**Background**

Small assembly shops and training centres still push parts about in Euro totes by hand. A systems builder with a plain workshop wants to supply them with a line-following automated cart that carries one tote, and a drive-through dock that charges it.

**Goals**

- Carry one 600 x 400 x 235 mm Euro tote, 25 kg in all, at 0.8 m/s.
- Follow fluorescent floor tape in both directions, through bends down to 0.6 m radius.
- Take in and hand over the tote at either end, in 5 s. The shops' conveyors stand 305 mm high; a tote may arrive up to 5 mm low.
- Hold the full tote in a 1 g stop (250 N).
- Run 4 hours on a charge, then recharge unattended within 2 hours.

**Constraints**

- Cart no wider than 450 mm, no longer than 700 mm, and no heavier than 45 kg empty.
- Floors are level but up to 5 mm out of flat under the cart. Wear and floor joints shift the cart's height at the dock by up to 5 mm either way.
- People walk the same aisles: follow ISO 3691-4, and stop the loaded cart from full speed within 0.6 m. Any part of the charging system that can be touched must be dead when no cart is docked.
- 24 V on board; 230 V mains at the dock.
- Dry indoor air with workshop dust.
- Battery and electronics must be reachable on site with hand tools.
- 60 carts with docks a year. Parts and making together should stay under EUR 12,000 a set.

# The design

## What 70 kg on an uneven floor asks for

At the brief's limits the cart weighs 45 + 25 = 70 kg. Accelerating at 0.5 m/s² takes 35 N, and rolling at an assumed 3% takes 21 N, so the tyres must push with 56 N. The drive wheels must keep their grip over a 5 mm hollow. An empty cart, estimated at 35 kg, weighs only 343 N, so the wheels can't simply be pressed down harder.

| Choice | Taken | Alternative | Why it loses |
|---|---|---|---|
| Layout | Everything stacked under the tote | Electronics beside the tote | The tote takes 400 of the 450 mm width |
| Steering | Two driven wheels at mid-length, four castors | One steered, driven wheel | Needs a steering drive, and behaves differently in reverse |
| Wheel mounting | Sprung rockers | Wheels fixed to the frame | A 5 mm hollow leaves a fixed wheel hanging between the castors |
| Tote transfer | Two driven belts | Driven rollers | More bearings and drives for the same stroke |
| Charging | Sliding contacts at the side | Wireless pads | Dearer power electronics, against the cost aim |

## Two drives end to end

Each wheel has a bought 24 V, 100 W gearmotor with 20:1 reduction, brake and encoder. It is 128 mm long and its face stands 133 mm from the middle, so the two fit in line with 10 mm between them.

- **Force:** 3 N m rated on a 62.5 mm radius gives 48 N a wheel, 96 N together, against 56 N needed.
- **Speed:** 150 rpm on a 125 mm tyre gives 0.98 m/s.
- **Bearings:** two sealed 6003 bearings sit in a housing that reaches into the dished wheel. The tyre's middle is 2 mm from the outer bearing's middle, so the gearhead carries torque but no wheel load.

## Grip without lifting the cart

The rocker's pivot is 130 mm ahead of the axle and 38 mm above the floor. The spring stands 55 mm behind the axle and gives 3.0 N/mm x 24 mm = 72 N, or 72 x 185/130 = 102 N at the wheel. With the drive's own estimated 26 N, each tyre carries 128 N. That leaves 343 - 256 = 87 N on the castors of an empty cart.

Traction changes the wheel load by 38/130 = 0.29 of itself. In reverse, with friction of 0.5, both tyres still push 112 N. The wheel moves 130 x sin 3.5° = 7.9 mm each way. In a 5 mm hollow its load falls to about 98 N, which still transmits 43 N against its 28 N share.

## Seeing all round from under a tote

Two 270° safety scanners on opposite corners cover every side. They look out through a narrow waist between chassis and deck. Four 20 mm square posts inside the waist carry the deck, clear of the scan fields.

Scanners and two stop buttons act on a safety controller, which drops both brakes and two contactors in series. The dock's left cover and collector arm stand at the scanners' height, so a narrower field is granted there below 0.3 m/s.

Each brake gives 0.15 x 20 / 0.0625 = 48 N at its tyre. The safety controller brakes the cart above 0.9 m/s. At 70 kg the brakes stop it from there in 70 x 0.9² / (2 x 96) = 0.30 m, plus 0.09 m for each 0.1 s of response.

A line sensor sits 255 mm ahead of the axle and another 255 mm behind. In a 0.6 m bend the tape moves 57 mm aside there, inside the 84 mm half-width of the sensor's slit.

## Moving the tote and holding it

Two 25 mm toothed belts run on acetal beds with their tops at 305 mm. With assumed friction of 0.3, a 25 kg tote needs 74 N x 19.1 mm = 1.4 N m. The motor gives 2.7 N m through equal gears. At 110 rpm the belts move 0.22 m/s, so 600 mm takes 2.7 s.

The conveyor has no brake. One solenoid bolt rises 11 mm above the belts at each end, 2.5 mm beyond the tote's foot. It stands 77 mm off the middle, so a tote that is stopped hard turns against the side guides. A 250 N push acts 23.5 mm above the solenoid and bends the 20 x 8 mm bolt to 5,875 / 213 = 28 MPa.

Side guides leave 3 mm each side of the foot. Their ends are ramped down 8 mm, so a low tote's ledge climbs them.

## Contacts that find each other

Two copper rails in insulating sheaths run along the cart's left side, seen from the front. The dock's guide strips are 406 mm apart and leave the 400 mm skirt 3 mm each side. The shoes have 5 mm of sideways travel each way.

The shoes sit on a beam that swings 6.2 mm up and down at the blades. The entry funnel catches 6.95 mm of height error, and the rear cap 5.95 mm. A sensor in the dock must find a magnet on the cart before a relay feeds the shoes. An ideal diode keeps the cart's rails dead elsewhere.

## Making sixty a year

An assumed EUR 6,000 mould spread over 120 consoles would add EUR 50 to each in the first year. So nothing is moulded in hard tools except the bonded tyre, and parts repeat. Both bridges are alike, as are both waist covers, and one rocker serves both sides.

| Pieces | Material | Process and what it asks |
|---|---|---|
| Base plate, bridges, conveyor cheeks, top frame | Aluminium 6061-T6 | Laser-cut; flat outlines, accurate holes machined after |
| Beams, posts, lugs | Aluminium 6061-T6 | Sawn bar; stock sections, straight holes |
| Skirts | Steel DC01, 1.5 mm | Laser-cut, side covers flat, ends folded; powder-coated |
| Deck walls, waist covers | Aluminium 5052-H32 | Laser-cut and folded; reliefs at tabs |
| Rockers, pivot blocks, gear case | Aluminium 6061-T6 | Milled; related bores in one set-up |
| Hub shafts, belt shaft, gears | Steel C45 | Turned; gears hobbed and hardened |
| Tyres | NBR rubber | Pressed and cured on aluminium cores |
| Consoles, rail holders, shoe holders | PA12 | Powder-printed; no draft |
| Belt beds, tote guides, guide strips | Acetal | Sawn and milled |
| Dock frames and guide rails | Aluminium 6063-T6 profile | Sawn, drilled |
| Dock brackets | Steel S235, 4 mm | Laser-cut, folded, zinc-plated |

Bought parts include the gearmotors, castors, scanners, safety controller, battery, belts, solenoids, charger and ball slides.

## Wires, assembly and getting back in

Power runs along the battery's right side and signals along its left. Motor leads loop so the rockers can swing. Deck leads rise through two grommets inside the waist.

Build the drives first, then the base plate with beams and rockers, the bridges with castors, the scanners, battery and boards, and last the covers. The conveyor goes onto the deck plate as one unit, and the deck onto the posts and their lugs. The top frame with its tote stops, the top cover, the side guides and the centre cover follow.

For service, eight screws free the centre cover. The leads unplug under it, and four deck screws and two tab screws release the deck.

At the dock, level the frames, drill the floor anchors through their feet, then set the shoe height with one nut.

## Check against the brief

- **Payload, 25 kg:** met; each of the four castors is rated at 50 kg.
- **Tote held at 250 N:** to be tested. The stop bolt sees 28 MPa, but the solenoid's two M4 screws and the side guides share the load.
- **Speed 0.8 m/s:** met on the straight; the drives could give 0.98 m/s. In a 0.6 m bend the outer tyre would need 0.8 x 770/600 = 1.03 m/s, but the safety controller's limit is 0.9 m/s, so the cart must slow to 0.70 m/s; the buyer is still to be asked.
- **0.6 m bends, both directions:** met by geometry; tracking to be tested.
- **Transfer in 5 s at 305 mm:** met, 2.7 s of belt travel plus 0.5 s for a stop's two strokes. A tote 5 mm low clears the lowered stop by 4 mm; its climb onto the belts is to be tested.
- **4 hours:** to be tested. 25.6 V x 15 Ah / an estimated 90 W = 4.3 h. That spares 7% and leaves out ageing; above 384 / 4 = 96 W the cart needs a larger pack.
- **Recharge in 2 hours:** to be tested. 15 Ah / 10 A = 1.5 h before the current tapers. The dock's lights, the cart's sensors and its safety controller take 34 W, or 1.2 A, of that, which makes 1.7 h. A taper of over 0.3 h calls for a stronger charger.
- **Size:** met, 408 mm over rails and screw heads, 604 mm over the stop buttons.
- **Mass, 45 kg:** estimated at 35 kg; to be weighed.
- **5 mm floor error:** not yet met on a ridge, otherwise to be tested. The wheels have 7.9 mm of travel and keep their grip in a hollow, but with both on a 5 mm ridge an empty cart has only 343 - 2 x 159 = 25 N left on its castors. Braking in reverse takes 0.29 x 96 = 28 N more and lifts them, so a softer spring with the same fitted load must be worked out.
- **5 mm height error at the dock:** met by geometry, 5.95 mm at the tighter entry; smooth entry to be tested.
- **Stop in 0.6 m, ISO 3691-4:** to be tested and assessed before release, also with both drive wheels in a 5 mm hollow.
- **Dead contacts:** provided by relay and diode; to be tested.
- **24 V and 230 V supplies:** met, by a 25.6 V pack and a 230 V charger.
- **Dust:** the wheel and conveyor bearings are sealed; to be tested.
- **Service access:** met with hand tools; 14 screws release the deck, four more the battery.
- **EUR 12,000:** not costed; parts and workshop hours must be priced before release. Repeated parts, sheet, bar and contact charging serve it.

A wheel in a hollow may skid under full braking, and people walk the same aisles. That is why the safety controller doesn't allow the 0.98 m/s that the drives could give. Its limit of 0.9 m/s is clear of the 0.8 m/s the cart drives at: with both tyres skidding at 43 N, 70 kg then stops in 70 x 0.9² / (2 x 86) = 0.33 m, plus 0.09 m for each 0.1 s of response.

Weak spots still open: a dead cart must be pushed against its brakes, at 96 N plus rolling drag, as their release needs power; a hand release must be added. The tote's ledge clears the guides by only 1 mm; they must be lowered if belt wear can use that up. The left front floor anchor must be drilled before that station's cover goes on, so the cover needs an access hole.

design.py (build123d, millimetres) builds the pieces and their assembly, and ends with product, the parts list, where each made piece names the folder of its shop programs. Its other words: bodies: what moves as one, the first standing still; joins: how the copies of a body hold; joints: a tree, each at 0 in the pose drawn; stops: copies that meet at the end of a range; couples: gears, screws, belts and cables; followers: pushed along until they touch; rolls: how it runs on the floor; springs: their two ends; cables: drawn only; order: each copy with the way it comes from, and how far; show: about six seconds of the product at work; along: threaded on before the wire is fixed; beside: lies by the product; carries: the load of its use; yearly: how many are made in a year; spec: the ratings, loads, sizes and flows of such a product; drives: what moves each axis; tools: tool points with their payload; unit: two parts of one bought reducer or screw. Part 1 of 5:

FILE: design.py
"""Tape-guided tote cart in its drive-through charging dock. x across, y along the route (front at -y), z up."""
import math
from functools import cache

from build123d import *


# ---- Cart outline
HALF_W, HALF_L = 200, 300
SKIRT_Z, SKIRT_TOP, SKIRT_T = 20, 125, 1.5
SKIRT_LOW, RAMP_TOP, RAMP_LOW = 76, 111, 80  # the skirt drops round each scanner, so far from its corner
SKIRT_CORNER, SKIRT_SEAM = 8, 278
NOTCH_X, NOTCH_H = (-14, 44), 12  # over the tape
INSIDE_W = HALF_W - SKIRT_T
LID_Z, LID_T = 122, 2
WAIST_X, WAIST_Y, WAIST_CUT, WAIST_Z = 135, 235, 88, 120
VENT_X, VENT_PITCH, VENTS = -70, 12, 9
DECK_Z, DECK_T, WALL_T, WALL_TOP, FRAME_T, MAT_T, MAT_INSET = 190, 4, 2, 287, 6, 2, 5
FLOOR_Z, MAT_Z = DECK_Z + DECK_T, WALL_TOP + FRAME_T
DECK_TOP = MAT_Z + MAT_T
RECESS_X, RECESS_Y = (-143, 48), 262
REBATE_X, REBATE_Z = -178, 242  # the step that shelters the conductor rails
LAMP_W, LAMP_D, LAMP_H, LAMP_Z, LAMP_CORE, LED_PITCH = 47, 26, 22, 266, 38, 13
CONSOLE_W, CONSOLE_H, CONSOLE_D, CONSOLE_WALL, BUTTON_UP = 92, 47, 37, 4, 33
BUTTON_HOLE, BUTTON_TRAVEL = 22.3, 4  # IEC 60947-5-1 panel hole
ANTENNA_AT = (-75, 207)
PUSH_BUTTONS, PUSH_HOLE, PUSH_TRAVEL = [(-75, 250), (-75, 218)], 16.2, 2.5  # reset and brake release, in the rear recess

# ---- Frame
PLATE_T, BASE_L, BRIDGE_Z, BRIDGE_Y = 6, 168, 66, (-297, -124)
BASE_TOP, BRIDGE_TOP = SKIRT_Z + PLATE_T, BRIDGE_Z + PLATE_T
BAR_W, BAR_H, BEAM_Y, BEAM_BOLTS = 15, 40, 160, (-180, -60, 60, 180)
BLOCK_L, BLOCK_PITCH, BLOCK_ROWS = 36, 20, (7, 18)
BLOCK_X = INSIDE_W - BAR_W / 2
POST, WAIST_BOLT_Z, WAIST_PLAY, LUG_L, DECK_BOLT_X, DECK_HOLE = 20, 140, 3, 38, 86, 11
LUG_Z = DECK_Z - POST / 2
POST_X, POST_H = WAIST_X - SKIRT_T - POST / 2, DECK_Z - BRIDGE_TOP
POSTS = [(-POST_X, -185), (POST_X, -135)]
LID_PILLARS = [(-160, -280), (30, -275), (-175, -140), (175, -140)]
WAIST_TAB, WAIST_TAB_W = (25, -190), 30
TRAY_W, TRAY_Y, TRAY_Z, TRAY_FOOT, TRAY_CORNER = 224, (-226, -40), 112, 24, 63
BAY_W, BRIDGE_NOTCH, TRAY_NOTCH = 95, -151, -159  # the safety controller rises through the front bridge and the tray
TRAY_PILLARS, TRAY_BOLTS = [(-88, -150), (88, -150), (-60, -208)], [(-80, -55), (80, -55)]
HARNESS_EYES = [(0, -40), (30, 150)]
PANEL_X, PANEL_Y, PANEL_H, PANEL_D, PANEL_Z, PANEL_BOLTS = (15, 150), 274, 48, 23, 98, [(35, 288), (130, 288)]
PANEL_CONTROLS = {"isolator": (126, BUTTON_HOLE), "main": (94, 12.2), "logic": (72, 12.2), "socket": (42, 20.2)}  # x and hole
PANEL_WINDOW, BREAKER = (125, 40), (14, 28, 26)

# ---- Drive
WHEEL_D, WHEEL_W, TRACK, CORE_D, CORE_RIM, CORE_WEB = 125, 35, 340, 105, 5, 5.5
AXLE_Z, WHEEL_X = WHEEL_D / 2, TRACK / 2 - WHEEL_W / 2
ROCKER_X, ROCKER_T, ROCKER_BOSS, ROCKER_NOSE, ROCKER_SINK, ROCKER_RECESS = 129, 20, 36, 11, 4, 65
ROCKER_ARM, PIVOT_Z, ROCKER_SWING = 130, 38, 3.5  # a low pivot, far ahead: traction shifts the wheel's load by only 0.29 of itself
TAIL_L, TAIL_T, TAIL_HOLE, SPRING_Y = 68, 12, 13, 55
TAIL_HOLE_Y = SPRING_Y + 0.5  # behind the post, as the tail swings forward when it rises into its buffer
GEARHEAD_D, GEARHEAD_PILOT, GEARHEAD_PCD, GEARHEAD_SHAFT, RATIO, GEARHEAD_NOTCH = 60, 40, 52, 10, 20, 83
HUB_BEARING = (17, 35, 10)  # 6003-2RS
DECK_BEARING = (12, 28, 8)  # 6001-2RS
N7, H7, K5 = -0.02, 0.02, 0.01  # what a tight and a sliding bore in aluminium, and a journal, have over the bearing's size
DOWEL_TIGHT, DOWEL_FREE = 3.98, 4.02  # reamed, for 4 m6 pins
HOUSING_PILOT, HOUSING_FLANGE, HOUSING_FLANGE_D, HOUSING_D, HOUSING_L, HOUSING_STEP = 4, 6, 64, 43, 28, 31
HUB_SPAN, HUB_STUB, HUB_COLLAR, HUB_FLANGE, HUB_FLANGE_D, HUB_PILOT, HUB_PCD = 30, 3.5, 2, 7, 43, 20, 33
GEARHEAD_X, HOUSING_X = ROCKER_X + ROCKER_SINK, ROCKER_X + ROCKER_T - ROCKER_SINK
HUB_X = HOUSING_X + HOUSING_L  # the outer bearing's outer face
PIVOT_W, PIVOT_L, PIVOT_H, PIVOT_D, PIVOT_SEAT, PIVOT_PLAY, BUSH_D = 38, 40, 24, 12, 10, 0.2, 14
PIVOT_X = ROCKER_X - 1 - PIVOT_W / 2
PIVOT_BOLTS, PIVOT_DOWELS = [(0, -12), (0, 12)], [(-12, -12), (12, 12)]
DOWEL_SLOT = 2  # a block's first dowel locates it in a round hole; the second only clocks it, in a slot with this travel toward the first
SPRING_D, SPRING_WIRE, SPRING_COILS, SPRING_FITTED, SPRING_FREE = 20, 2, 9, 44, 68
SPRING_X, SPRING_Z = ROCKER_X + ROCKER_T / 2, AXLE_Z + TAIL_T / 2
GUIDE_D, GUIDE_FOOT, CAP_D, CAP_T, DROOP_BUFFER, BUMP_BUFFER = 8, 13.5, 24, 3, 6, 33
GUIDE_H = SPRING_Z + SPRING_FITTED - BASE_TOP
CASTOR_AT, CASTOR_D, CASTOR_TRAIL, CASTOR_HOLES = (143, 230), 50, 20, 48
GUARD_W, GUARD_L, GUARD_R, GUARD_BOLT = 46, 124, 66, 54

# ---- Sensors and supply
SCANNER_AT, SCANNER_Z, SCANNER_R, SCANNER_BACK, SCANNER_BODY, SCANNER_H = (135, -235), 73, 51, 52, 57, 116
SCANNER_BOLTS, BRACKET_W, BRACKET_T, BRACKET_H, BRACKET_FOOT, BRACKET_BOLTS = (25, 37), 70, 3, 48, 28, (17, 22)
LINE_Y, LINE_SIZE, LINE_BOLT, LINE_PLUG_H = -255, (180, 40, 36), 60, 16
BATTERY, BATTERY_Y, STRAP_W, STRAP_FOOT, STRAP_BOLTS = (200, 76, 150), 76, 50, 22, (113, 13)
PAD_T, PAD_FITTED = 5, 3.5
CLIP_EYE, STRAP_CLIPS, CLIP_X, CLIP_Y, SILL_Y = 6, (108, 122, 136, 150, 164), 135, 120, (-36, -20)
DIN_Y, DIN_X, DIN_BOLTS = 184, (-55, 110), (-30, 90)  # EN 60715 rail 35 x 7.5
SAFETY_Y, SAFETY_RAIL, SAFETY_BOLTS, DIN_H = -94, (-55, 55), (-30, 30), 7.5  # a second such rail, on the base plate
SAFETY, SAFETY_MODULES, SAFETY_WAY = (90, 108, 121), 4, 5  # the height counts from the rail's crown
SAFETY_TIERS, SAFETY_STEP, ENCODER_PLUG, ENCODER_PLUGS = (85, 103), 12, (12, 10, 14), (-14, 14)  # terminals on two steps at each end, plugs on top
MAGNET_X, MAGNET, MAGNET_BOLT = -148, (14, 36, 12), 13  # tells the dock that the cart is there
ROW_PITCH, WAY_PITCH = 9, 13  # the distribution block's terminals
BOARD_T, BOARD_LIFT = 1.6, 6
DRIVER, CONTROLLER, DECK_BOARD, LAMP_BOARD, BOARD_EDGE, LAMP_BOLT = (92, 60), (150, 60), (120, 60), (42, 34), 5, 12
DRIVER_PLUGS = {"power": (-40, 9), "phases": (-12, 24), "sensors": (17, 25), "bus in": (41, -9), "bus out": (41, 9)}
CONTROLLER_PLUGS = {"power": (69, 4), "bus": (55, 25), "battery": (34, 25), "deck": (-28, 24), "safety": (-70, 8), "rear line": (-70, -10), "front line": (-10, -25), "charge": (-54, -25), "radio": (14, 2)}
DECK_PLUGS = {
    "controller": (2, 23), "safety": (35, 23), "charge": (-24, 22), "rails": (-41, 22), "reset": (-8, 0), "release": (-20, 0),
    "front button": (0, -24), "front sensor": (20, -24), "front stop": (38, -24), "rear button": (16, 0), "rear sensor": (-34, 0), "rear stop": (38, 0),
    "right front lamp": (55, -8), "right rear lamp": (55, 8), "left front lamp": (-55, -8), "left rear lamp": (-55, 8),
}
LAMP_PLUG = (13, -9)
WHEEL_DRIVERS, CONTROLLER_AT, DECK_DRIVER, DECK_BOARD_AT = [(80, -92), (-80, -92)], (-30, -194), (-20, 60), (0, -105)

# ---- Deck walls
FLANGE, FLANGE_BOLT, FLOOR_BOLTS, TOP_BOLTS = 22, 11, (-150, 0, 150), (-220, 0, 220)
TAB_W, TABS = 40, [(-76, RECESS_Y), (127, HALF_L)]
LENS_BOLTS, LENS_BOLT_X = (9, 20), 13
CONSOLE_BOLTS = [(x, z) for x in (-35, 35) for z in (10, 28)]
OPENING, BELT_SLOT, HUB_ROOM = (148, 243.5), (36, 247), (16, 32)
TOTE_GUIDE = (12, 540, 22)

# ---- Conductor rails
RAIL_Z, RAIL_PITCH, RAIL_Y, RAIL_BACK, RAIL_DEPTH, RAIL_WALL, RAIL_SLOT = 219, 20, (-240, 194), 12, 16, 1.6, 6
COPPER = (5, 10)
HANGERS, HANGER_W, HANGER_H, RAIL_CAP_L, RAIL_CAP_GRIP = (-205, -35, 130), 14, 42, 26, 8
FUNNEL_W, FUNNEL_L, FUNNEL_MOUTH, FUNNEL_BOLTS = 26, 41.5, 16, (12, 32)
RAMP_L, RAMP_FLOOR = 32, 6  # the grooves' floors rise from 6 off the wall to the copper, and press the shoes back
FEED_Y, FEED_EYE, FEED_SPACER, RING_T, WAVE_T, CAP_MOUTH = 108, 50, (8, 4.3, 2), 0.8, 0.5, 14

# ---- Deck conveyor
BELT_X, BELT_W, BELT_PITCH, BELT_TEETH, PULLEY_TEETH, BELT_TOOTH = 130, 25, 5, 200, 24, 2.05
SHAFT_Z, SEAT_Z = 282, 305
SHAFT_Y = (BELT_TEETH - PULLEY_TEETH) * BELT_PITCH / 4
PULLEY_R = PULLEY_TEETH * BELT_PITCH / (2 * math.pi)
LAND_R = PULLEY_R - 0.57
PULLEY_W, PULLEY_FLANGE, PULLEY_FLANGE_D, PULLEY_HUB, IDLER_D = 32, 2.5, 42, 8, 32.9
PULLEY_X = BELT_X - PULLEY_W / 2
CHEEK_X, CHEEK_T, CHEEK_L, CHEEK_H, CHEEK_LIP = 101, 10, 243, 105, 24
CHEEK_WINDOWS, CHEEK_WINDOW = (-130, 0, 130), (108, 44, 42)
MEMBER_Y, MEMBER_Z, MEMBER_H, MEMBER_ROWS, CHEEK_BOLTS, BEARING_FLOAT = 165, 258, 40, (8, 19), (-160, 0, 160), 0.6
TOTE_EYE_X, TOTE_EYE_BORE, TOTE_EYE_THREAD = 70, 14, 18
STOP_X, STOP_BOLT, STOP_BODY, STOP_SCREW, STOP_GUIDE = 77, (20, 8), (46, 20, 90), 17.5, 20
STOP_PLAY, STOP_RISE, STOP_STROKE, STOP_LEAD, STOP_SOCKET = 2.5, 11, 20, 3, 61  # drawn down, a bolt lies 9 under the belts
BED_W, BED_L, BED_H, BED_Z, BED_BOLTS, BED_BOLT_Z = 35, 375, 18, 283, (-135, 0, 135), 290
TAKE_UP, SLACKEN, CENTRE_T, CENTRE_EDGE, CENTRE_BOLTS = 3, 10, 3, 4, (-180, -60, 60, 180)
SHAFT_D, SHAFT_END, KEY, KEY_DEPTH, PULLEY_KEY, GEAR_KEY = 16, 154, 4, 2.5, 20, 10
MODULE, GEAR_TEETH, GEAR_W, GEAR_X, BACKLASH, PINION_HUB = 1, 30, 12, 87, 0.1, (22, 7)
MOTOR_Z, MOTOR_PILOT, MOTOR_PCD, MOTOR_SHAFT = SHAFT_Z - MODULE * GEAR_TEETH, 25, 32, 8
CASE_T, CASE_FLOOR, CASE_W, CASE_Z, CASE_POCKET = 26, 5, 46, (-40, 20), 20.5
CASE_BOLTS, CASE_DOWELS = [(-7, -33), (7, -33)], [(-17, -28), (17, -28)]

# ---- Tote
TOTE_H, TOTE_FOOT, TOTE_INSET, TOTE_PANEL, TOTE_WALL = 235, 13, 20, 14, 2.5  # Euro container 600 x 400
STOP_Y = HALF_L - TOTE_INSET + STOP_PLAY + STOP_BOLT[1] / 2  # the stops stand beyond the ends of the tote's foot

# ---- Dock
PROFILE_W, PROFILE_H, SLOT_LIP, SLOT_DEEP = 40, 80, 4.5, 12.2  # slot 8 profile
STATION_X, STATION_W, STATION_Y, STATION_TOP = 470, 240, (-255, 445), 150
STATION_Z, STATION_L = STATION_TOP - PROFILE_H / 2, STATION_Y[1] - STATION_Y[0]
SPAR = (STATION_W - PROFILE_W) / 2
STATION_IN, STATION_UNDER = STATION_X - STATION_W / 2, STATION_TOP - PROFILE_H
COVER_Y, COVER_BOLTS, CLEAR_BOLT, STEEL_COVER_T, CLEAR_COVER_T = (-215, 443), (-195, 415), -115, 2, 6
FOOT_OFFSET, FOOT_H, FLOOR_BRACKET_X = 50, 28, -456
SPAR_BRACKETS = (-60, 380)  # floor brackets under the right station's outer spar
HEIGHT_PLAY, STUD_Z, STUD_PITCH, STUD_L, UPRIGHT_H = 8, 32, 20, 20, 54  # a floor bracket slides up and down on its anchor foot
ANCHOR_Y, ANCHOR_SLOT, ANCHOR_END = 58, (10, 13), 82  # from the profile's middle line
FENCE_X, FENCE_W, FENCE_H, FENCE_Z, FENCE_Y, FENCE_PORT = 233, 30, 100, 78, (-282, 350), 25
LEAD_L, LEAD_ANGLE, FENCE_CAP_T, STRIP_T, STRIP_H, STRIP_TAPER = 115, 14, 6, 15, 80, 60
STRIP_REBATE = (14, 3)  # clears the heads of the cart's cover screws
STAY_T, STAY_W, STAY_D, STAY_Z, STAY_Y, STAY_BOLTS = 4, 102, 80, (55, 125), (-245, 345), (28, 62)
STAY_X, SLOT_Z = STATION_IN - STAY_W / 2, STATION_Z - PROFILE_W / 2
ANGLE_W, ANGLE_TOP, ANGLE_REACH, ANGLE_SHIFT, ANGLE_ROWS = 36, 98, 39, 28, (64, 78)
ARM_X, ARM_Y, ARM_W, ARM_TOP, ARM_T, ARM_NOSE = (-570, -216), -11, 130, 210, 1.5, 36
ARM_Z, ARM_BAR_X, ARM_BOLTS, ARM_BOLT_Z = STATION_TOP + CLEAR_COVER_T, (-564, -262), (-524, -298), 33
ARM_BAR_Y, ARM_ANCHORS = ARM_W / 2 - ARM_T - BAR_W / 2, (-510, -(STATION_X - SPAR))
ARM_LEADS = [(-STATION_X, 25), (-STATION_X, -25), (-490, 34)]  # holes in the clear cover for both shoes' leads and the sensor's
CHARGER, CHARGER_Y, CHARGER_BOLTS, SHELF_L = (115, 215, 50), 270, (25, 75), 250
RELAY, RELAY_AT, RELAY_BOLT, RELAY_EAR, SHELF_TONGUE = (50, 34, 31), (38, -165), 30, 2.5, (76, 62)  # on a tongue of the charger's shelf
RELAY_TABS, RELAY_TAB_H = [(-16, 8), (-16, -8), (16, 8), (16, -8)], 8  # supply, shoe, and the coil's minus and plus
HEAVY_WASHER_T, WASHER_T, SLEEVE_D, FENCE_WALL, EARTH_AT = 4, 1.6, 10, 3, (68, -60)
OUTLET_AT, MAINS_AT = (-758, -18), (-30, 22)  # on the floor, and on the charger's end
OUTLET_PAD, OUTLET_SHIFT = (62, 58, 4), (-19, -10)  # the pad lies off its cable's centre

# ---- Collector, under the arm's cover; y counts from the arm's middle
BEAM_X, BEAM_Z, BEAM_W, BEAM_H, BEAM_T = (-462, -218), 162, 94, 29, 3
BEAM_TAPER, BEAM_NOSE_W = (-316, -280), 56
FLOAT_X, FLOAT_Z, FLOAT_ARM, FLOAT_PIN, FLOAT_BUSH, FLOAT_PLAY = -450, 181, 120, (6, 20), 8, 3  # 3 each way at the stop pins is 6 at the blades
FLOAT_TIGHT, FLOAT_HOLE, YOKE_L, YOKE_T, YOKE_BOLT = 5.98, 6.6, 48, 3, 16  # reamed, for 6 m6 pins
SHOE_L, SHOE_T, SHOE_DEPTH, SHOE_TRAVEL, SHOE_SHIFT, SHOE_BOLT = 48, 4.5, 18, 5, 18, 6
SHOE_LEAD, SHOE_BEVEL = 6, 1.2  # both ends of a blade are bevelled above and below, and ride over the steps at the rails' joints
SLIDE_X, SLIDE_L, SLIDE_BOLTS, SLIDE_H, CARRIAGE, CARRIAGE_BOLTS = -238, 40, 20, 10, (28.9, 20, 8), (10, 15)  # miniature profile rail, size 9
HOLDER_W, HOLDER_POST, HOLDER_SOLE, HOLDER_PAD, HOLDER_TAIL, HOLDER_POCKET, HOLDER_LUG, LEAD_GROOVE = 20, 8, 5.5, (18, 23), (-256, -248), 4, (6, 7), (6, 5)
SEAT_GAP, SEAT_WALL, SEAT_TOP, SEAT_RIB, SHOE_SPRING_Z, POCKET_D = 8, 4, 190, 10, 182.5, 11
COIL_D, COLLECTOR_SPRING, LIFT_SPRING = 10, (0.8, 12, 31, 49), (1, 7, 16, 22.5)  # wire, coils, fitted and free length: 8 N and 13 N
CART_EYE, CART_EYE_X, CART_EYE_L, EYE_TAB_X, EYE_TAB_W, EYE_TAB_Z = (41, 180), -219, 50, -240, 20, 168  # y and z of the sensor that finds the cart's magnet

PITCH = {3: 0.5, 4: 0.7, 5: 0.8, 6: 1, 8: 1.25, 10: 1.5, 12: 1.75}
CLEAR = {3: 3.4, 4: 4.5, 5: 5.5, 6: 6.6, 8: 9, 12: 13}
CLINCH_HOLE, STANDOFF_HOLE, TAPPING_HOLE = 5.4, 4.2, 2.3
EDGE_BREAK = 0.3  # on cut metal edges that a hand meets
UP, DOWN, RIGHT, LEFT, REAR, FRONT = (0, 0, 1), (0, 0, -1), (1, 0, 0), (-1, 0, 0), (0, 1, 0), (0, -1, 0)
SIDES = (1, -1)
CUT = Mode.SUBTRACT
ON, UNDER = (Align.CENTER, Align.CENTER, Align.MIN), (Align.CENTER, Align.CENTER, Align.MAX)


# ---- Features
def facing(point, way, x=None):
    """A place at point whose z axis points along way."""
    return Location(Plane(point, x or (REAR if abs(way[0]) > 0.9 else RIGHT), way))


def block(xs, ys, zs, mode=Mode.ADD):
    with Locations((sum(xs) / 2, sum(ys) / 2, sum(zs) / 2)):
        Box(*(abs(b - a) for a, b in (xs, ys, zs)), mode=mode)


def boss(d, z0, z1, mode=Mode.ADD):
    with Locations((0, 0, z0)):
        Cylinder(d / 2, z1 - z0, align=ON, mode=mode)


def drilled(d, depth, way, points):
    with Locations(*[facing(p, way) for p in points]):
        Cylinder(d / 2, depth, align=ON, mode=CUT)


def tapped(m, depth, way, points):
    """Blind threads; the tap drill goes three pitches deeper."""
    drilled(m, depth, way, points)
    drilled(round(m - PITCH[m] + 0.01, 1), depth + 3 * PITCH[m], way, points)


def pierced(d, points):
    """Round holes in the sketch."""
    with Locations(*points):
        Circle(d / 2, mode=CUT)


def outline(points, mode=Mode.ADD):
    area = sum(a[0] * b[1] - b[0] * a[1] for a, b in zip(points, points[1:] + points[:1]))
    Polygon(*(points if area > 0 else points[::-1]), align=None, mode=mode)


def turned(profile):
    """Revolves (diameter, z) corners about z."""
    with BuildSketch(Plane.XZ) as section:
        outline([(d / 2, z) for d, z in profile])
    revolve(section.sketch, Axis.Z)


def folded(plane, corners, t, span):
    """Bent sheet: corners trace one face on plane, the metal lies to their left, inside radius t; span runs along the normal."""
    points = [Vector(c) for c in corners]
    ways = [(b - a).normalized() for a, b in zip(points, points[1:])]
    lefts = [Vector(-w.Y, w.X) for w in ways]
    with BuildSketch(plane.offset(span[0])) as section:
        with BuildLine():
            for offset in (0, t):
                here = points[0] + lefts[0] * offset
                for corner, a, b, na, nb in zip(points[1:], ways, ways[1:], lefts, lefts[1:]):
                    turn = math.atan2(a.cross(b).Z, a.dot(b))
                    back = (2 * t if turn > 0 else t) * math.tan(abs(turn) / 2)
                    start, end = corner - a * back + na * offset, corner + b * back + nb * offset
                    Line(here, start)
                    TangentArc(start, end, tangent=a)
                    here = end
                Line(here, points[-1] + lefts[-1] * offset)
            Line(points[0], points[0] + lefts[0] * t)
            Line(points[-1], points[-1] + lefts[-1] * t)
        make_face()
    extrude(section.sketch, span[1] - span[0], dir=plane.z_dir)


def square(pitch_x, pitch_y, centre=(0, 0)):
    return [(centre[0] + i * pitch_x / 2, centre[1] + j * pitch_y / 2) for i in SIDES for j in SIDES]


def bolt_circle(d):
    return square(d / math.sqrt(2), d / math.sqrt(2))


def board_holes(size, centre=(0, 0)):
    return square(size[0] - 2 * BOARD_EDGE, size[1] - 2 * BOARD_EDGE, centre)


def both_ends(points):
    return points + [(-x, -y) for x, y in points]


def level(points, z):
    return [(x, y, z) for x, y in points]


SCANNER = Pos(*SCANNER_AT) * Rot(0, 0, -45)  # its x looks out of the corner
BRACKET_HOLES = [tuple((SCANNER * Pos(-SCANNER_BACK - BRACKET_BOLTS[0], s * BRACKET_BOLTS[1])).position)[:2] for s in SIDES]
CASTOR_BOLTS = [p for s in SIDES for p in square(CASTOR_HOLES, CASTOR_HOLES, (s * CASTOR_AT[0], -CASTOR_AT[1]))]
BLOCK_BOLTS = square(2 * BLOCK_X, BLOCK_PITCH, (0, -SKIRT_SEAM))
SIDE_BOLTS = [(s * BEAM_Y, BASE_TOP + BLOCK_ROWS[1]) for s in SIDES]
BASE_BOLTS = [(x, s * BEAM_Y) for s in SIDES for x in BEAM_BOLTS]
PIVOT_SCREWS, PIVOT_PINS = ([(s * PIVOT_X + x, y - ROCKER_ARM) for s in SIDES for x, y in some] for some in (PIVOT_BOLTS, PIVOT_DOWELS))
PIVOT_HOLES, PIVOT_SLOTS = PIVOT_PINS[::2], PIVOT_PINS[1::2]
DOWEL_ANGLE = math.degrees(math.atan2(PIVOT_DOWELS[1][1] - PIVOT_DOWELS[0][1], PIVOT_DOWELS[1][0] - PIVOT_DOWELS[0][0]))
SPRING_POSTS = [(s * SPRING_X, SPRING_Y) for s in SIDES]
BATTERY_BOLTS = square(2 * STRAP_BOLTS[0], 2 * STRAP_BOLTS[1], (0, BATTERY_Y))
STRAP_X, STRAP_H = BATTERY[0] / 2 + 0.5 + SKIRT_T, BATTERY[2] + PAD_FITTED
LID_BOLTS = LID_PILLARS[:3] + [(-LID_PILLARS[3][0], -LID_PILLARS[3][1])]
GUARD_BOLTS = [(-TRACK / 2, s * GUARD_BOLT) for s in SIDES]
TRAY_STANDOFFS = [p for c in WHEEL_DRIVERS for p in board_holes(DRIVER[::-1], c)] + board_holes(CONTROLLER, CONTROLLER_AT)
MAGNET_Y = ARM_Y + CART_EYE[0]
MAGNET_BOLTS = [(MAGNET_X, MAGNET_Y + s * MAGNET_BOLT) for s in SIDES]
TAB_BOLTS = [(x, s * (y - FLANGE_BOLT)) for s in (-1, 1) for x, y in TABS]
WALL_FEET = [(x, y) for x in (HALF_W - FLANGE_BOLT, REBATE_X + FLANGE_BOLT) for y in FLOOR_BOLTS]
WALL_HEADS = [(s * (HALF_W - FLANGE_BOLT), y) for s in SIDES for y in TOP_BOLTS]
LENS_SCREWS = [(s * (HALF_W - LENS_BOLT_X), e * (HALF_L - y)) for s in SIDES for e in (-1, 1) for y in LENS_BOLTS]
CHEEK_X_MID = CHEEK_X + CHEEK_T / 2
CHEEK_FEET = [(s * CHEEK_X_MID, y) for s in SIDES for y in CHEEK_BOLTS]
LUG_X = POST_X - POST / 2
DECK_BOLTS = [(math.copysign(DECK_BOLT_X, x), y) for x, y in both_ends(POSTS)]
DECK_STANDOFFS = board_holes(DRIVER, DECK_DRIVER) + board_holes(DECK_BOARD, DECK_BOARD_AT)
STOP_SCREWS = [(STOP_X + s * STOP_SCREW, e * STOP_Y) for e in (-1, 1) for s in SIDES]
WAIST_POSTS = (POSTS[0][1], -POSTS[1][1])
FLOOR_CLIPS, SILL_CLIPS = square(2 * CLIP_X, 2 * CLIP_Y), [(s * CHEEK_X_MID, y) for s in SIDES for y in SILL_Y]
SILL_Z = FLOOR_Z + CHEEK_WINDOW[2] - CHEEK_WINDOW[1] / 2
CHEEK_HEADS = [(s * (CHEEK_X + CENTRE_EDGE), y) for s in SIDES for y in CENTRE_BOLTS]
RAMP_CAP_L = RAIL_CAP_GRIP + RAMP_L
RAIL_CAPS = (RAIL_Y[0] + RAIL_CAP_GRIP - RAIL_CAP_L / 2 - 0.3, RAIL_Y[1] - RAIL_CAP_GRIP + RAMP_CAP_L / 2 + 0.3)
RAIL_SCREWS = [(y, RAIL_Z + s * RAIL_PITCH / 2) for y in HANGERS + RAIL_CAPS for s in SIDES]
FENCE_BOLTS = [y + e * d for y, e in zip(STAY_Y, SIDES) for d in STAY_BOLTS]
COVER_SCREWS = [(s * SPAR, y) for s in SIDES for y in COVER_BOLTS]
CLEAR_SCREWS = COVER_SCREWS + [(s * SPAR, CLEAR_BOLT) for s in SIDES]
ARM_SCREWS = [(x, ARM_Y + s * ARM_BAR_Y) for x in ARM_ANCHORS for s in SIDES]
SHELF_BOLTS = square(2 * SPAR, SHELF_L - 50)
RELAY_BOLTS = [(RELAY_AT[0] + s * RELAY_BOLT, RELAY_AT[1]) for s in SIDES]
CONSOLE_SLOPE = Vector(0, CONSOLE_D, CONSOLE_H - 2).normalized()
BUTTON = facing(Vector(0, -CONSOLE_D, 2) + CONSOLE_SLOPE * BUTTON_UP, (0, -CONSOLE_SLOPE.Z, CONSOLE_SLOPE.Y))


# ---- Chassis
def make_base_plate():
    """Belly plate, notched for the wheels and rockers"""
    with BuildPart() as plate:
        with BuildSketch() as plan:
            Rectangle(2 * INSIDE_W - 1, 2 * BASE_L)
            with GridLocations(2 * HALF_W, 0, 2, 1):
                Rectangle(2 * (HALF_W - WHEEL_X + 4), WHEEL_D - 3, mode=CUT)
                Rectangle(2 * (HALF_W - GEARHEAD_NOTCH), 2 * ROCKER_BOSS + 2, mode=CUT)
            fillet(plan.vertices(), 4)
            pierced(CLEAR[6], BASE_BOLTS + PIVOT_SCREWS)
            pierced(DOWEL_FREE, PIVOT_HOLES)
            with Locations(*PIVOT_SLOTS):
                SlotCenterToCenter(DOWEL_SLOT, DOWEL_FREE, rotation=DOWEL_ANGLE, mode=CUT)
            pierced(CLEAR[5], SPRING_POSTS)
            pierced(5, BATTERY_BOLTS + TRAY_BOLTS)
            pierced(4, [(x, SAFETY_Y) for x in SAFETY_BOLTS])
        extrude(amount=PLATE_T)
    return plate.part


def make_cross_beam():
    """Steps the frame up from the base plate to a bridge"""
    with BuildPart() as beam:
        Box(2 * INSIDE_W, BAR_W, BAR_H, align=ON)
        tapped(6, 12, UP, [(x, 0, 0) for x in BEAM_BOLTS])
        tapped(6, 12, DOWN, [(x, 0, BAR_H) for x in BEAM_BOLTS])
        for s in SIDES:
            tapped(4, 10, (-s, 0, 0), [(s * INSIDE_W, 0, BLOCK_ROWS[1])])
    return beam.part


def make_castor_bridge():
    """Carries two castors, two deck posts, a scanner and a line sensor; the same at both ends"""
    with BuildPart() as bridge:
        with BuildSketch():
            with Locations((0, sum(BRIDGE_Y) / 2)):
                RectangleRounded(2 * INSIDE_W - 1, BRIDGE_Y[1] - BRIDGE_Y[0], 4)
            with Locations((0, BRIDGE_Y[1])):
                RectangleRounded(BAY_W, 2 * (BRIDGE_Y[1] - BRIDGE_NOTCH), 3, mode=CUT)
            pierced(CLEAR[6], [(x, -BEAM_Y) for x in BEAM_BOLTS])
            pierced(6, CASTOR_BOLTS)
            pierced(CLEAR[8], POSTS)
            pierced(CLEAR[4], BLOCK_BOLTS)
            pierced(5, BRACKET_HOLES)
            pierced(4, LID_PILLARS + TRAY_PILLARS + [(-x, -DIN_Y) for x in DIN_BOLTS] + [(-x, -y) for x, y in PANEL_BOLTS])
            pierced(22, [(0, LINE_Y)])
            with Locations(*[(s * LINE_BOLT, LINE_Y) for s in SIDES]):
                SlotCenterToCenter(8, CLEAR[5], mode=CUT)  # zeroes the line sensor
        extrude(amount=PLATE_T)
    return bridge.part


def make_cover_block():
    """Hangs under a bridge's corner, behind the skirt's seam"""
    with BuildPart() as bar:
        Box(BAR_W, BLOCK_L, BAR_H, align=ON)
        drilled(4, BAR_W, LEFT, [(BAR_W / 2, s * BLOCK_PITCH / 2, z) for s in SIDES for z in BLOCK_ROWS])
        tapped(4, 8, DOWN, [(0, s * BLOCK_PITCH / 2, BAR_H) for s in SIDES])
    return bar.part


def make_deck_post():
    """Stands inside the waist, clear of the scan fields"""
    with BuildPart() as post:
        Box(POST, POST, POST_H, align=ON)
        tapped(8, 18, UP, [(0, 0, 0)])
        drilled(4, POST, LEFT, [(POST / 2, 0, WAIST_BOLT_Z - BRIDGE_TOP)])
        drilled(CLEAR[6], POST, LEFT, [(POST / 2, 0, LUG_Z - BRIDGE_TOP)])
    return post.part


def make_deck_lug():
    """Reaches inward along z from a post's head; the deck is screwed down on it from above"""
    with BuildPart() as lug:
        Box(POST, POST, LUG_L, align=ON)
        tapped(6, 15, UP, [(0, 0, 0)])
        drilled(6, POST, REAR, [(0, -POST / 2, LUG_X - DECK_BOLT_X)])
    return lug.part


def make_end_cover():
    """Origin on the floor under the middle of its face."""
    wing, low = HALF_L - SKIRT_SEAM - 0.25, SKIRT_Z + SKIRT_CORNER
    corner = HALF_W - 2 * SKIRT_T
    with BuildPart() as cover:
        folded(Plane.XY, [(-HALF_W, wing), (-HALF_W, 0), (HALF_W, 0), (HALF_W, wing)], SKIRT_T, (SKIRT_Z, SKIRT_TOP))
        with BuildSketch(Plane.XZ):
            outline([(HALF_W - RAMP_TOP, SKIRT_TOP), (HALF_W - RAMP_LOW, SKIRT_LOW), (HALF_W, SKIRT_LOW), (HALF_W, SKIRT_TOP)])
            for s in SIDES:
                outline([(s * (corner - SKIRT_CORNER - 1), SKIRT_Z), (s * (corner - 1), low), (s * HALF_W, low), (s * HALF_W, SKIRT_Z)])
            with Locations((sum(NOTCH_X) / 2, SKIRT_Z)):
                RectangleRounded(NOTCH_X[1] - NOTCH_X[0], 2 * NOTCH_H, 2)
        extrude(amount=wing, both=True, mode=CUT)
        drilled(CLEAR[4], 2 * HALF_W, RIGHT, [(-HALF_W, HALF_L - SKIRT_SEAM - BLOCK_PITCH / 2, BASE_TOP + z) for z in BLOCK_ROWS])
    return cover.part


def make_rear_cover():
    """An end cover with a window for the service panel"""
    with BuildPart() as cover:
        add(make_end_cover())
        with BuildSketch(Plane.XZ):
            with Locations((-sum(PANEL_X) / 2, PANEL_Z)):
                RectangleRounded(*PANEL_WINDOW, 5)
        extrude(amount=-SKIRT_T, mode=CUT)
    return cover.part


def make_service_panel():
    """Holds isolator, breakers and charge socket in a recess; in the cart's plan, z = 0 on the rear bridge"""
    (left, right), edge, relief = PANEL_X, PANEL_Y + PANEL_D, 2 * SKIRT_T + 1.5
    with BuildPart() as panel:
        folded(Plane.XY, [(left, edge), (left, PANEL_Y), (right, PANEL_Y), (right, edge)], SKIRT_T, (relief, PANEL_H))
        folded(Plane.YZ, [(PANEL_Y, PANEL_H), (PANEL_Y, 0), (edge, 0)], SKIRT_T, (left + relief, right - relief))
        for x, d in PANEL_CONTROLS.values():
            drilled(d, SKIRT_T, REAR, [(x, PANEL_Y, PANEL_Z - BRIDGE_TOP)])
        drilled(CLEAR[4], SKIRT_T, UP, level(PANEL_BOLTS, 0))
    return panel.part


def make_side_cover():
    """Flat; x runs along the cart, y is the height above the floor."""
    end = SKIRT_SEAM - 0.25
    with BuildPart() as cover:
        with BuildSketch():
            outline([(-end, SKIRT_Z), (end, SKIRT_Z), (end, SKIRT_TOP), (RAMP_TOP - HALF_L, SKIRT_TOP), (RAMP_LOW - HALF_L, SKIRT_LOW), (-end, SKIRT_LOW)])
            pierced(CLEAR[4], [(s * (SKIRT_SEAM - BLOCK_PITCH / 2), BASE_TOP + z) for s in SIDES for z in BLOCK_ROWS])
            pierced(CLEAR[4], SIDE_BOLTS)
        extrude(amount=SKIRT_T)
    return cover.part


def make_lid():
    """One L of the chassis top, from scanner to scanner."""
    x, y, wx, wy = INSIDE_W - 0.5, HALF_L - SKIRT_T - 0.5, WAIST_X + 0.3, WAIST_Y + 0.3
    with BuildPart() as lid:
        with BuildSketch() as plan:
            outline([(-x, -y), (HALF_W - RAMP_TOP, -y), (WAIST_X - WAIST_CUT + 8, -wy), (-wx, -wy), (-wx, WAIST_Y - WAIST_CUT + 8), (-x, HALF_L - RAMP_TOP)])
            fillet(plan.vertices(), 2)
            with Locations((-TRACK / 2, 0)):
                RectangleRounded(WHEEL_W + 5, 84, 3, mode=CUT)  # the tyre rises through here
            pierced(CLEAR[4], LID_BOLTS)
            pierced(CLEAR[3], GUARD_BOLTS)
        extrude(amount=LID_T)
    return lid.part


def make_wheel_guard():
    """Low arch over a tyre at full bump"""
    centre = AXLE_Z + 8 - LID_Z - LID_T
    with BuildPart() as guard:
        with BuildSketch(Plane.YZ):
            with Locations((0, centre)):
                Circle(GUARD_R + 2.5)
            Rectangle(GUARD_L, 30, align=(Align.CENTER, Align.MIN), mode=Mode.INTERSECT)
            outline([(-GUARD_L / 2, 0), (GUARD_L / 2, 0), (GUARD_L / 2 - 4, 10), (4 - GUARD_L / 2, 10)])
        extrude(amount=GUARD_W / 2, both=True)
        with Locations(facing((0, 0, centre), RIGHT)):
            Cylinder(GUARD_R, GUARD_W - 6, mode=CUT)
        drilled(TAPPING_HOLE, 8.5, UP, [(0, s * GUARD_BOLT, 0) for s in SIDES])
    return guard.part


def make_waist_cover():
    """Half of the dark waist: an end, a side and the slant behind a scanner."""
    start, gap, height = WAIST_X - WAIST_CUT, 1.8, DECK_Z - 0.5 - WAIST_Z
    with BuildPart() as cover:
        folded(Plane.XY, [(-start - gap, WAIST_Y - gap), (-WAIST_X, WAIST_Y - WAIST_CUT), (-WAIST_X, -WAIST_Y), (start, -WAIST_Y)], SKIRT_T, (0, height))
        with BuildSketch(Plane.XZ.offset(WAIST_Y)):
            with Locations(*[(VENT_X + k * VENT_PITCH, height / 2) for k in range(VENTS)]):
                SlotOverall(44, 4, rotation=90)
        extrude(amount=-SKIRT_T, mode=CUT)
        (x, y), half, seat = WAIST_TAB, WAIST_TAB_W / 2, DECK_Z - WAIST_Z  # a tab ties the free end to the deck plate
        block((x - half - SKIRT_T, x + half + SKIRT_T), (-WAIST_Y, SKIRT_T - WAIST_Y), (seat - 2.5 * SKIRT_T, seat), CUT)
        folded(Plane.YZ, [(y + 8, seat), (-WAIST_Y, seat), (-WAIST_Y, seat - 6)], SKIRT_T, (x - half, x + half))
        drilled(CLINCH_HOLE, SKIRT_T, DOWN, [(x, y, seat)])
        with BuildSketch(Plane.YZ.offset(-WAIST_X)):  # slots, as its two posts stand on different bridges
            for m, z in ((4, WAIST_BOLT_Z), (6, LUG_Z)):
                with Locations(*[(y, z - WAIST_Z) for y in WAIST_POSTS]):
                    SlotCenterToCenter(WAIST_PLAY, CLEAR[m])
        extrude(amount=SKIRT_T, mode=CUT)
    return cover.part


def make_scanner_bracket():
    """Origin on the bridge, under the scanner's back"""
    with BuildPart() as bracket:
        folded(Plane.XZ, [(-BRACKET_FOOT, 0), (0, 0), (0, BRACKET_H)], BRACKET_T, (-BRACKET_W / 2, BRACKET_W / 2))
        drilled(CLEAR[5], BRACKET_T, UP, [(-BRACKET_BOLTS[0], s * BRACKET_BOLTS[1], 0) for s in SIDES])
        with BuildSketch(Plane.YZ):
            with Locations(*[(s * SCANNER_BOLTS[0], SCANNER_Z - BRIDGE_TOP + SCANNER_BOLTS[1]) for s in SIDES]):
                SlotCenterToCenter(3, CLEAR[5], rotation=90)  # levels the scan plane
        extrude(amount=-BRACKET_T, mode=CUT)
    return bracket.part


def make_electronics_tray():
    """Shelf for the boards, forked round the safety controller; its legs shield them from the motors"""
    front, back = TRAY_Y
    top, half = TRAY_Z + WALL_T - BASE_TOP, TRAY_W / 2
    with BuildPart() as tray:
        folded(Plane.YZ, [(back - TRAY_FOOT, 0), (back, 0), (back, top), (front, top)], WALL_T, (-half, half))
        with BuildSketch():
            with Locations((0, back)):
                RectangleRounded(BAY_W, 2 * (back - TRAY_NOTCH), 3)
            outline([(half, front), (half, front + TRAY_CORNER), (half - TRAY_CORNER, front)])  # behind the waist's slant
        extrude(amount=top, mode=CUT)
        drilled(STANDOFF_HOLE, WALL_T, DOWN, level(TRAY_STANDOFFS, top))
        drilled(CLEAR[4], WALL_T, DOWN, level(TRAY_PILLARS, top))
        drilled(CLEAR[5], WALL_T, UP, level(TRAY_BOLTS, 0))
        drilled(10, WALL_T, DOWN, level(TRAY_BOLTS, top))  # for the driver that turns the feet's screws
    return tray.part


def make_battery_tray():
    """Lips locate the pack lengthwise"""
    half = BATTERY[1] / 2 + SKIRT_T + 0.5
    reach = BATTERY[0] / 2 + STRAP_FOOT
    with BuildPart() as tray:
        folded(Plane.YZ, [(-half, 20), (-half, 0), (half, 0), (half, 20)], SKIRT_T, (-reach, reach))
        drilled(CLEAR[5], SKIRT_T, UP, level(square(2 * STRAP_BOLTS[0], 2 * STRAP_BOLTS[1]), 0))
    return tray.part


def make_battery_strap():
    """Holds the pack down through a foam pad"""
    half, reach = STRAP_X - SKIRT_T, BATTERY[0] / 2 + STRAP_FOOT
    with BuildPart() as strap:
        folded(Plane.XZ, [(-reach, 0), (-half, 0), (-half, STRAP_H), (half, STRAP_H), (half, 0), (reach, 0)], SKIRT_T, (-STRAP_W / 2, STRAP_W / 2))
        drilled(CLEAR[5], SKIRT_T, UP, level(square(2 * STRAP_BOLTS[0], 2 * STRAP_BOLTS[1]), 0))
    return strap.part


# ---- Drive: z is the axle, pointing outward
ROCKER_PIVOT = (-ROCKER_ARM, PIVOT_Z - AXLE_Z)


def make_rocker():
    """Recessed alike in both faces, so it serves both sides"""
    with BuildPart() as rocker:
        with BuildSketch() as side:
            Circle(ROCKER_BOSS)
            SlotCenterPoint(Vector(ROCKER_PIVOT) / 2, ROCKER_PIVOT, 2 * ROCKER_NOSE)
            Rectangle(TAIL_L, TAIL_T, align=(Align.MIN, Align.CENTER))
            fillet([v for v in side.vertices() if abs(Vector(v).length - ROCKER_BOSS) < 0.01], 7)
        extrude(amount=ROCKER_T)
        boss(ROCKER_RECESS, 0, ROCKER_SINK, CUT)
        boss(ROCKER_RECESS, ROCKER_T - ROCKER_SINK, ROCKER_T, CUT)
        for centre, d in (((0, 0), GEARHEAD_PILOT), (ROCKER_PIVOT, PIVOT_SEAT)):
            drilled(d, ROCKER_T, UP, [(*centre, 0)])
            chamfer([e for e in rocker.edges().filter_by(GeomType.CIRCLE) if abs(e.radius - d / 2) < 0.01], 0.3)
        drilled(CLEAR[5], ROCKER_T, UP, level(bolt_circle(GEARHEAD_PCD), 0))
        drilled(TAIL_HOLE, TAIL_T, REAR, [(TAIL_HOLE_Y, -TAIL_T / 2, ROCKER_T / 2)])
    return rocker.part


def make_pivot_block():
    """Dowelled to the base plate, so both axles line up"""
    with BuildPart() as pivot:
        Box(PIVOT_W, PIVOT_L, PIVOT_H, align=ON)
        chamfer(pivot.edges().filter_by(Axis.X).group_by(Axis.Z)[-1], 3)
        drilled(BUSH_D, PIVOT_W, RIGHT, [(-PIVOT_W / 2, 0, PIVOT_Z - BASE_TOP)])
        chamfer(pivot.edges().filter_by(GeomType.CIRCLE), 0.3)
        tapped(6, 12, UP, level(PIVOT_BOLTS, 0))
        drilled(DOWEL_TIGHT, 8, UP, level(PIVOT_DOWELS, 0))
    return pivot.part


PIN_HEAD = -(PIVOT_W + 2 + PIVOT_PLAY)
PIN_PROFILE = [(PIVOT_SEAT - 1, ROCKER_T + 3), (PIVOT_SEAT + 0.03, ROCKER_T + 2.2), (PIVOT_SEAT + 0.03, 0), (PIVOT_D - 0.6, 0), (PIVOT_D - 0.04, -0.5), (PIVOT_D - 0.04, PIN_HEAD), (17, PIN_HEAD), (18, PIN_HEAD - 0.5), (18, PIN_HEAD - 4)]


def circlip_groove(d, z):
    """DIN 471, 1.1 wide from z up."""
    with BuildSketch(Plane.XY.offset(z)) as ring:
        Circle(d)
        Circle(CIRCLIP[d][0] / 2, mode=CUT)
    extrude(ring.sketch, 1.1, mode=CUT)


CIRCLIP = {10: (9.6, 1.8, 3.3), 12: (11.5, 1.8, 3.3), 17: (16.2, 2.3, 3.8)}  # groove, width, lug


def solid_of(profile):
    return [(0, profile[0][1]), *profile, (0, profile[-1][1])]


def make_pivot_pin():
    """Pressed into the rocker up to its shoulder"""
    with BuildPart() as pin:
        turned(solid_of(PIN_PROFILE))
        circlip_groove(PIVOT_SEAT, ROCKER_T)
    return pin.part


HOUSING_SEATS = (HOUSING_L - HUB_SPAN + HUB_BEARING[2], HOUSING_L - HUB_BEARING[2])
HOUSING_OUTSIDE = [(GEARHEAD_PILOT - 1, -HOUSING_PILOT), (GEARHEAD_PILOT - 0.04, 0.5 - HOUSING_PILOT), (GEARHEAD_PILOT - 0.04, 0), (HOUSING_FLANGE_D, 0),
                   (HOUSING_FLANGE_D, HOUSING_FLANGE), (HOUSING_D, HOUSING_FLANGE), (HOUSING_D, HOUSING_L - 0.5), (HOUSING_D - 1, HOUSING_L)]


def seats(d, step, ends, floors):
    """A bore with a chamfered bearing seat at each end, from the upper end down."""
    return [(d + 1, ends[1]), (d, ends[1] - 0.5), (d, floors[1]), (step, floors[1]), (step, floors[0]), (d, floors[0]), (d, ends[0] + 0.5), (d + 1, ends[0])]


HOUSING_BORE = seats(HUB_BEARING[1] + N7, HOUSING_STEP, (-HOUSING_PILOT, HOUSING_L), HOUSING_SEATS)


def make_bearing_housing():
    """Reaches into the dished wheel, so the gearhead carries no wheel load"""
    with BuildPart() as housing:
        turned(HOUSING_OUTSIDE + HOUSING_BORE)
        drilled(CLEAR[5], HOUSING_FLANGE, UP, level(bolt_circle(GEARHEAD_PCD), 0))
    return housing.part


HUB_FACE, HUB_END, HUB_BORE, HUB_RELIEF = HUB_COLLAR + HUB_FLANGE, -HUB_SPAN - HUB_STUB, GEARHEAD_SHAFT + 0.02, 14
HUB_TIP = HUB_FACE + CORE_WEB - 0.5
HUB_OUTSIDE = [(HUB_BEARING[0] - 1, HUB_END), (HUB_BEARING[0] + K5, HUB_END + 0.8), (HUB_BEARING[0] + K5, 0), (21, 0), (21, HUB_COLLAR), (HUB_FLANGE_D, HUB_COLLAR),
               (HUB_FLANGE_D, HUB_FACE), (HUB_PILOT - 0.04, HUB_FACE), (HUB_PILOT - 0.04, HUB_TIP - 0.5), (HUB_PILOT - 1, HUB_TIP)]
HUB_KEYWAY = (3, GEARHEAD_SHAFT / 2 + 1.4)  # DIN 6885

def make_hub_shaft():
    """Hollow, keyed to the gearhead's shaft"""
    with BuildPart() as hub:
        turned(HUB_OUTSIDE + [(HUB_RELIEF, HUB_TIP), (HUB_RELIEF, HUB_COLLAR), (HUB_BORE, HUB_COLLAR), (HUB_BORE, HUB_END + 0.3), (HUB_BORE + 0.6, HUB_END)])
        circlip_groove(HUB_BEARING[0], -HUB_SPAN - 1.1)
        block((0, HUB_KEYWAY[1]), (-HUB_KEYWAY[0] / 2, HUB_KEYWAY[0] / 2), (HUB_END, HUB_COLLAR), CUT)
        drilled(5, HUB_FLANGE, UP, level(bolt_circle(HUB_PCD), HUB_COLLAR))
    return hub.part


CORE_BORE = [(CORE_D - 2 * CORE_RIM + 1, 0), (CORE_D - 2 * CORE_RIM, 0.5), (CORE_D - 2 * CORE_RIM, WHEEL_W - CORE_WEB), (HUB_PILOT + 1, WHEEL_W - CORE_WEB), (HUB_PILOT, WHEEL_W - CORE_WEB + 0.5), (HUB_PILOT, WHEEL_W)]


def make_wheel_core():
    """Dished over the bearing housing"""
    with BuildPart() as core:
        turned(CORE_BORE + [(CORE_D, WHEEL_W), (CORE_D, 0)])
        drilled(CLEAR[5], CORE_WEB, DOWN, level(bolt_circle(HUB_PCD), WHEEL_W))
    return core.part


def make_tyre():
    """Bonded to the core"""
    with BuildPart() as tyre:
        boss(WHEEL_D, 0, WHEEL_W)
        fillet(tyre.edges().filter_by(GeomType.CIRCLE), 4)
        boss(CORE_D, 0, WHEEL_W, CUT)
    return tyre.part


GUIDE_PROFILE = [(GUIDE_D - 1, GUIDE_H), (GUIDE_D, GUIDE_H - 0.5), (GUIDE_D, GUIDE_FOOT), (SPRING_D, GUIDE_FOOT), (SPRING_D, 0)]


def make_spring_post():
    """Guides the spring and carries both buffers"""
    with BuildPart() as post:
        turned(solid_of(GUIDE_PROFILE))
        tapped(5, 7, UP, [(0, 0, 0)])
        tapped(4, 9, DOWN, [(0, 0, GUIDE_H)])
    return post.part


def ring(d, bore, height):
    with BuildPart() as part:
        boss(d, 0, height)
        boss(bore, 0, height, CUT)
    return part.part


def make_spring_cap():
    return ring(CAP_D, CLEAR[4], CAP_T)


def make_rocker_spring():
    return ring(SPRING_D, SPRING_D - 2 * SPRING_WIRE, SPRING_FITTED)  # 72 N as fitted


# ---- Deck
def make_deck_plate():
    with BuildPart() as plate:
        with BuildSketch():
            with Locations(((REBATE_X + HALF_W) / 2, 0)):
                RectangleRounded(HALF_W - REBATE_X, 2 * HALF_L, 1)
            pierced(CLEAR[5], CHEEK_FEET)
            pierced(DECK_HOLE, DECK_BOLTS)  # 2.5 of float each way, for the posts' scatter
            pierced(CLEAR[4], WALL_FEET + TAB_BOLTS + both_ends([WAIST_TAB]))
            pierced(STANDOFF_HOLE, DECK_STANDOFFS)
            pierced(40, HARNESS_EYES)
            pierced(4, MAGNET_BOLTS)
        extrude(amount=DECK_T)
    return plate.part


def deck_end(hole_d, holes):
    """An end wall with its recess, facing -y, in the cart's plan and heights."""
    left, right = RECESS_X
    with BuildPart() as end:
        folded(Plane.XY, [(-HALF_W, -HALF_L), (left, -HALF_L), (left, -RECESS_Y), (right, -RECESS_Y), (right, -HALF_L), (HALF_W, -HALF_L)], WALL_T, (FLOOR_Z, WALL_TOP))
        for x, y in TABS:  # tabs for the deck plate and the top frame, with bend reliefs
            for z, way in ((FLOOR_Z, 1), (WALL_TOP, -1)):
                block((x - TAB_W / 2 - WALL_T, x + TAB_W / 2 + WALL_T), (-y, WALL_T - y), (z, z + way * 2.5 * WALL_T), CUT)
            folded(Plane.YZ, [(FLANGE - y, WALL_TOP), (-y, WALL_TOP), (-y, FLOOR_Z), (FLANGE - y, FLOOR_Z)], WALL_T, (x - TAB_W / 2, x + TAB_W / 2))
        drilled(CLINCH_HOLE, WALL_TOP - FLOOR_Z, UP, level(TAB_BOLTS[:2], FLOOR_Z))
        face = (-HALF_L, WALL_T - HALF_L)
        for s in SIDES:
            block((s * (HALF_W - LAMP_W), s * HALF_W), face, (LAMP_Z - LAMP_H / 2, LAMP_Z + LAMP_H / 2), CUT)
        block((-HALF_W, REBATE_X), face, (FLOOR_Z, REBATE_Z), CUT)
        block((-20, 20), (-RECESS_Y, WALL_T - RECESS_Y), (FLOOR_Z, FLOOR_Z + 38), CUT)  # for the stop button's body
        drilled(CLEAR[3], WALL_T, REAR, [(x, -RECESS_Y, FLOOR_Z + z) for x, z in CONSOLE_BOLTS])
        drilled(hole_d, WALL_T, REAR, [(x, -RECESS_Y, z) for x, z in holes])
    return end.part


def make_deck_front():
    return deck_end(6.5, [ANTENNA_AT])  # SMA bulkhead


def make_deck_rear():
    """The front's mirror image, with two push buttons in place of the antenna"""
    with BuildPart() as end:
        add(mirror(deck_end(PUSH_HOLE, PUSH_BUTTONS), Plane.XZ, mode=Mode.PRIVATE))
    return end.part


def deck_side(side, corners):
    """Folds a side wall and cuts its lamp windows and fixing holes."""
    reach = HALF_L - WALL_T - 0.3
    folded(Plane.XZ, corners, WALL_T, (-reach, reach))
    for e in SIDES:
        block((side * HALF_W, side * (HALF_W - WALL_T)), (e * (HALF_L - LAMP_D - 0.3), e * HALF_L), (LAMP_Z - LAMP_H / 2, LAMP_Z + LAMP_H / 2), CUT)
    for d, way, z, points in ((CLINCH_HOLE, UP, FLOOR_Z, WALL_FEET), (CLINCH_HOLE, DOWN, WALL_TOP, WALL_HEADS), (CLEAR[3], DOWN, WALL_TOP, LENS_SCREWS)):
        drilled(d, WALL_T, way, [(x, y, z) for x, y in points if x * side > 0])


def make_plain_side():
    with BuildPart() as wall:
        deck_side(1, [(HALF_W - FLANGE, FLOOR_Z), (HALF_W, FLOOR_Z), (HALF_W, WALL_TOP), (HALF_W - FLANGE, WALL_TOP)])
    return wall.part


def make_rail_side():
    with BuildPart() as wall:
        deck_side(-1, [(FLANGE - HALF_W, WALL_TOP), (-HALF_W, WALL_TOP), (-HALF_W, REBATE_Z), (REBATE_X, REBATE_Z), (REBATE_X, FLOOR_Z), (REBATE_X + FLANGE, FLOOR_Z)])
        drilled(CLEAR[3], WALL_T, RIGHT, [(REBATE_X, y, z) for y, z in RAIL_SCREWS])
        drilled(CLEAR[3], WALL_T, RIGHT, [(REBATE_X, y - HALF_L, RAIL_Z) for y in FUNNEL_BOLTS])
        drilled(20, WALL_T, RIGHT, [(REBATE_X, FEED_EYE, RAIL_Z)])
    return wall.part


def deck_top(inset, notch):
    """The deck's outline with both recesses and the conveyor's opening."""
    RectangleRounded(2 * (HALF_W - inset), 2 * (HALF_L - inset), 2)
    with Locations(*[(sum(RECESS_X) / 2, s * HALF_L) for s in SIDES]):
        RectangleRounded(RECESS_X[1] - RECESS_X[0] + 2 * notch, 2 * (HALF_L - RECESS_Y + notch), 2, mode=CUT)
    RectangleRounded(2 * OPENING[0], 2 * OPENING[1], 3, mode=CUT)
    with Locations(*[(STOP_X, s * STOP_Y) for s in SIDES]):
        RectangleRounded(STOP_BOLT[0] + 2, STOP_BOLT[1] + 2, 1, mode=CUT)
    with GridLocations(2 * OPENING[0], 2 * SHAFT_Y, 2, 2):
        RectangleRounded(*HUB_ROOM, 3, mode=CUT)
    pierced(CLEAR[4], WALL_HEADS)


def make_top_frame():
    with BuildPart() as frame:
        with BuildSketch():
            deck_top(0, 0)
            with GridLocations(2 * BELT_X, 0, 2, 1):
                RectangleRounded(BELT_SLOT[0], 2 * BELT_SLOT[1], 2, mode=CUT)
            with Locations(*[(s * (HALF_W - LENS_BOLT_X), e * (HALF_L - sum(LENS_BOLTS) / 2)) for s in SIDES for e in SIDES]):
                SlotCenterToCenter(LENS_BOLTS[1] - LENS_BOLTS[0], 6.5, rotation=90, mode=CUT)  # room for the lens screws' heads
        extrude(amount=FRAME_T)
        with Locations(*level(TAB_BOLTS + STOP_SCREWS, FRAME_T)):
            CounterSinkHole(CLEAR[4] / 2, 4.5, counter_sink_angle=90)
    return frame.part


def make_top_cover():
    with BuildPart() as cover:
        with BuildSketch():
            deck_top(MAT_INSET, 1)
        extrude(amount=MAT_T)
    return cover.part


def make_centre_cover():
    """Closes the conveyor between the belts"""
    with BuildPart() as cover:
        with BuildSketch():
            RectangleRounded(2 * (CHEEK_X + CHEEK_T) - 0.6, 2 * OPENING[1], 3)
            pierced(13, both_ends([(TOTE_EYE_X, -MEMBER_Y)]))
        extrude(amount=CENTRE_T)
        with Locations(*level(CHEEK_HEADS, CENTRE_T)):
            CounterSinkHole(CLEAR[3] / 2, 3.4, counter_sink_angle=90)
    return cover.part


GUIDE_SEAT, GUIDE_LEAD, GUIDE_FLARE = 7, (5, 25), 7  # the flare centres a tote that is set down 10 aside
GUIDE_RAMP = 8  # at both ends; it lifts a tote that arrives low by the ledge over its foot


def tote_guide_plan():
    w, l, _ = TOTE_GUIDE
    return [(w / 2, -l / 2), (w / 2, l / 2), (GUIDE_LEAD[0] - w / 2, l / 2), (-w / 2, l / 2 - GUIDE_LEAD[1]), (-w / 2, GUIDE_LEAD[1] - l / 2), (GUIDE_LEAD[0] - w / 2, -l / 2)]


def tote_guide_section():
    """Corners as (z, x); -x faces the tote."""
    w, _, h = TOTE_GUIDE
    return [(0, -w / 2), (h - GUIDE_FLARE, -w / 2), (h, GUIDE_FLARE - w / 2), (h, w / 2), (0, w / 2)]


def tote_guide_side():
    """Corners as (y, z)."""
    _, l, h = TOTE_GUIDE
    end = [(l / 2, 0), (l / 2, h - GUIDE_RAMP), (l / 2 - GUIDE_LEAD[1], h)]
    return end + [(-y, z) for y, z in end[::-1]]
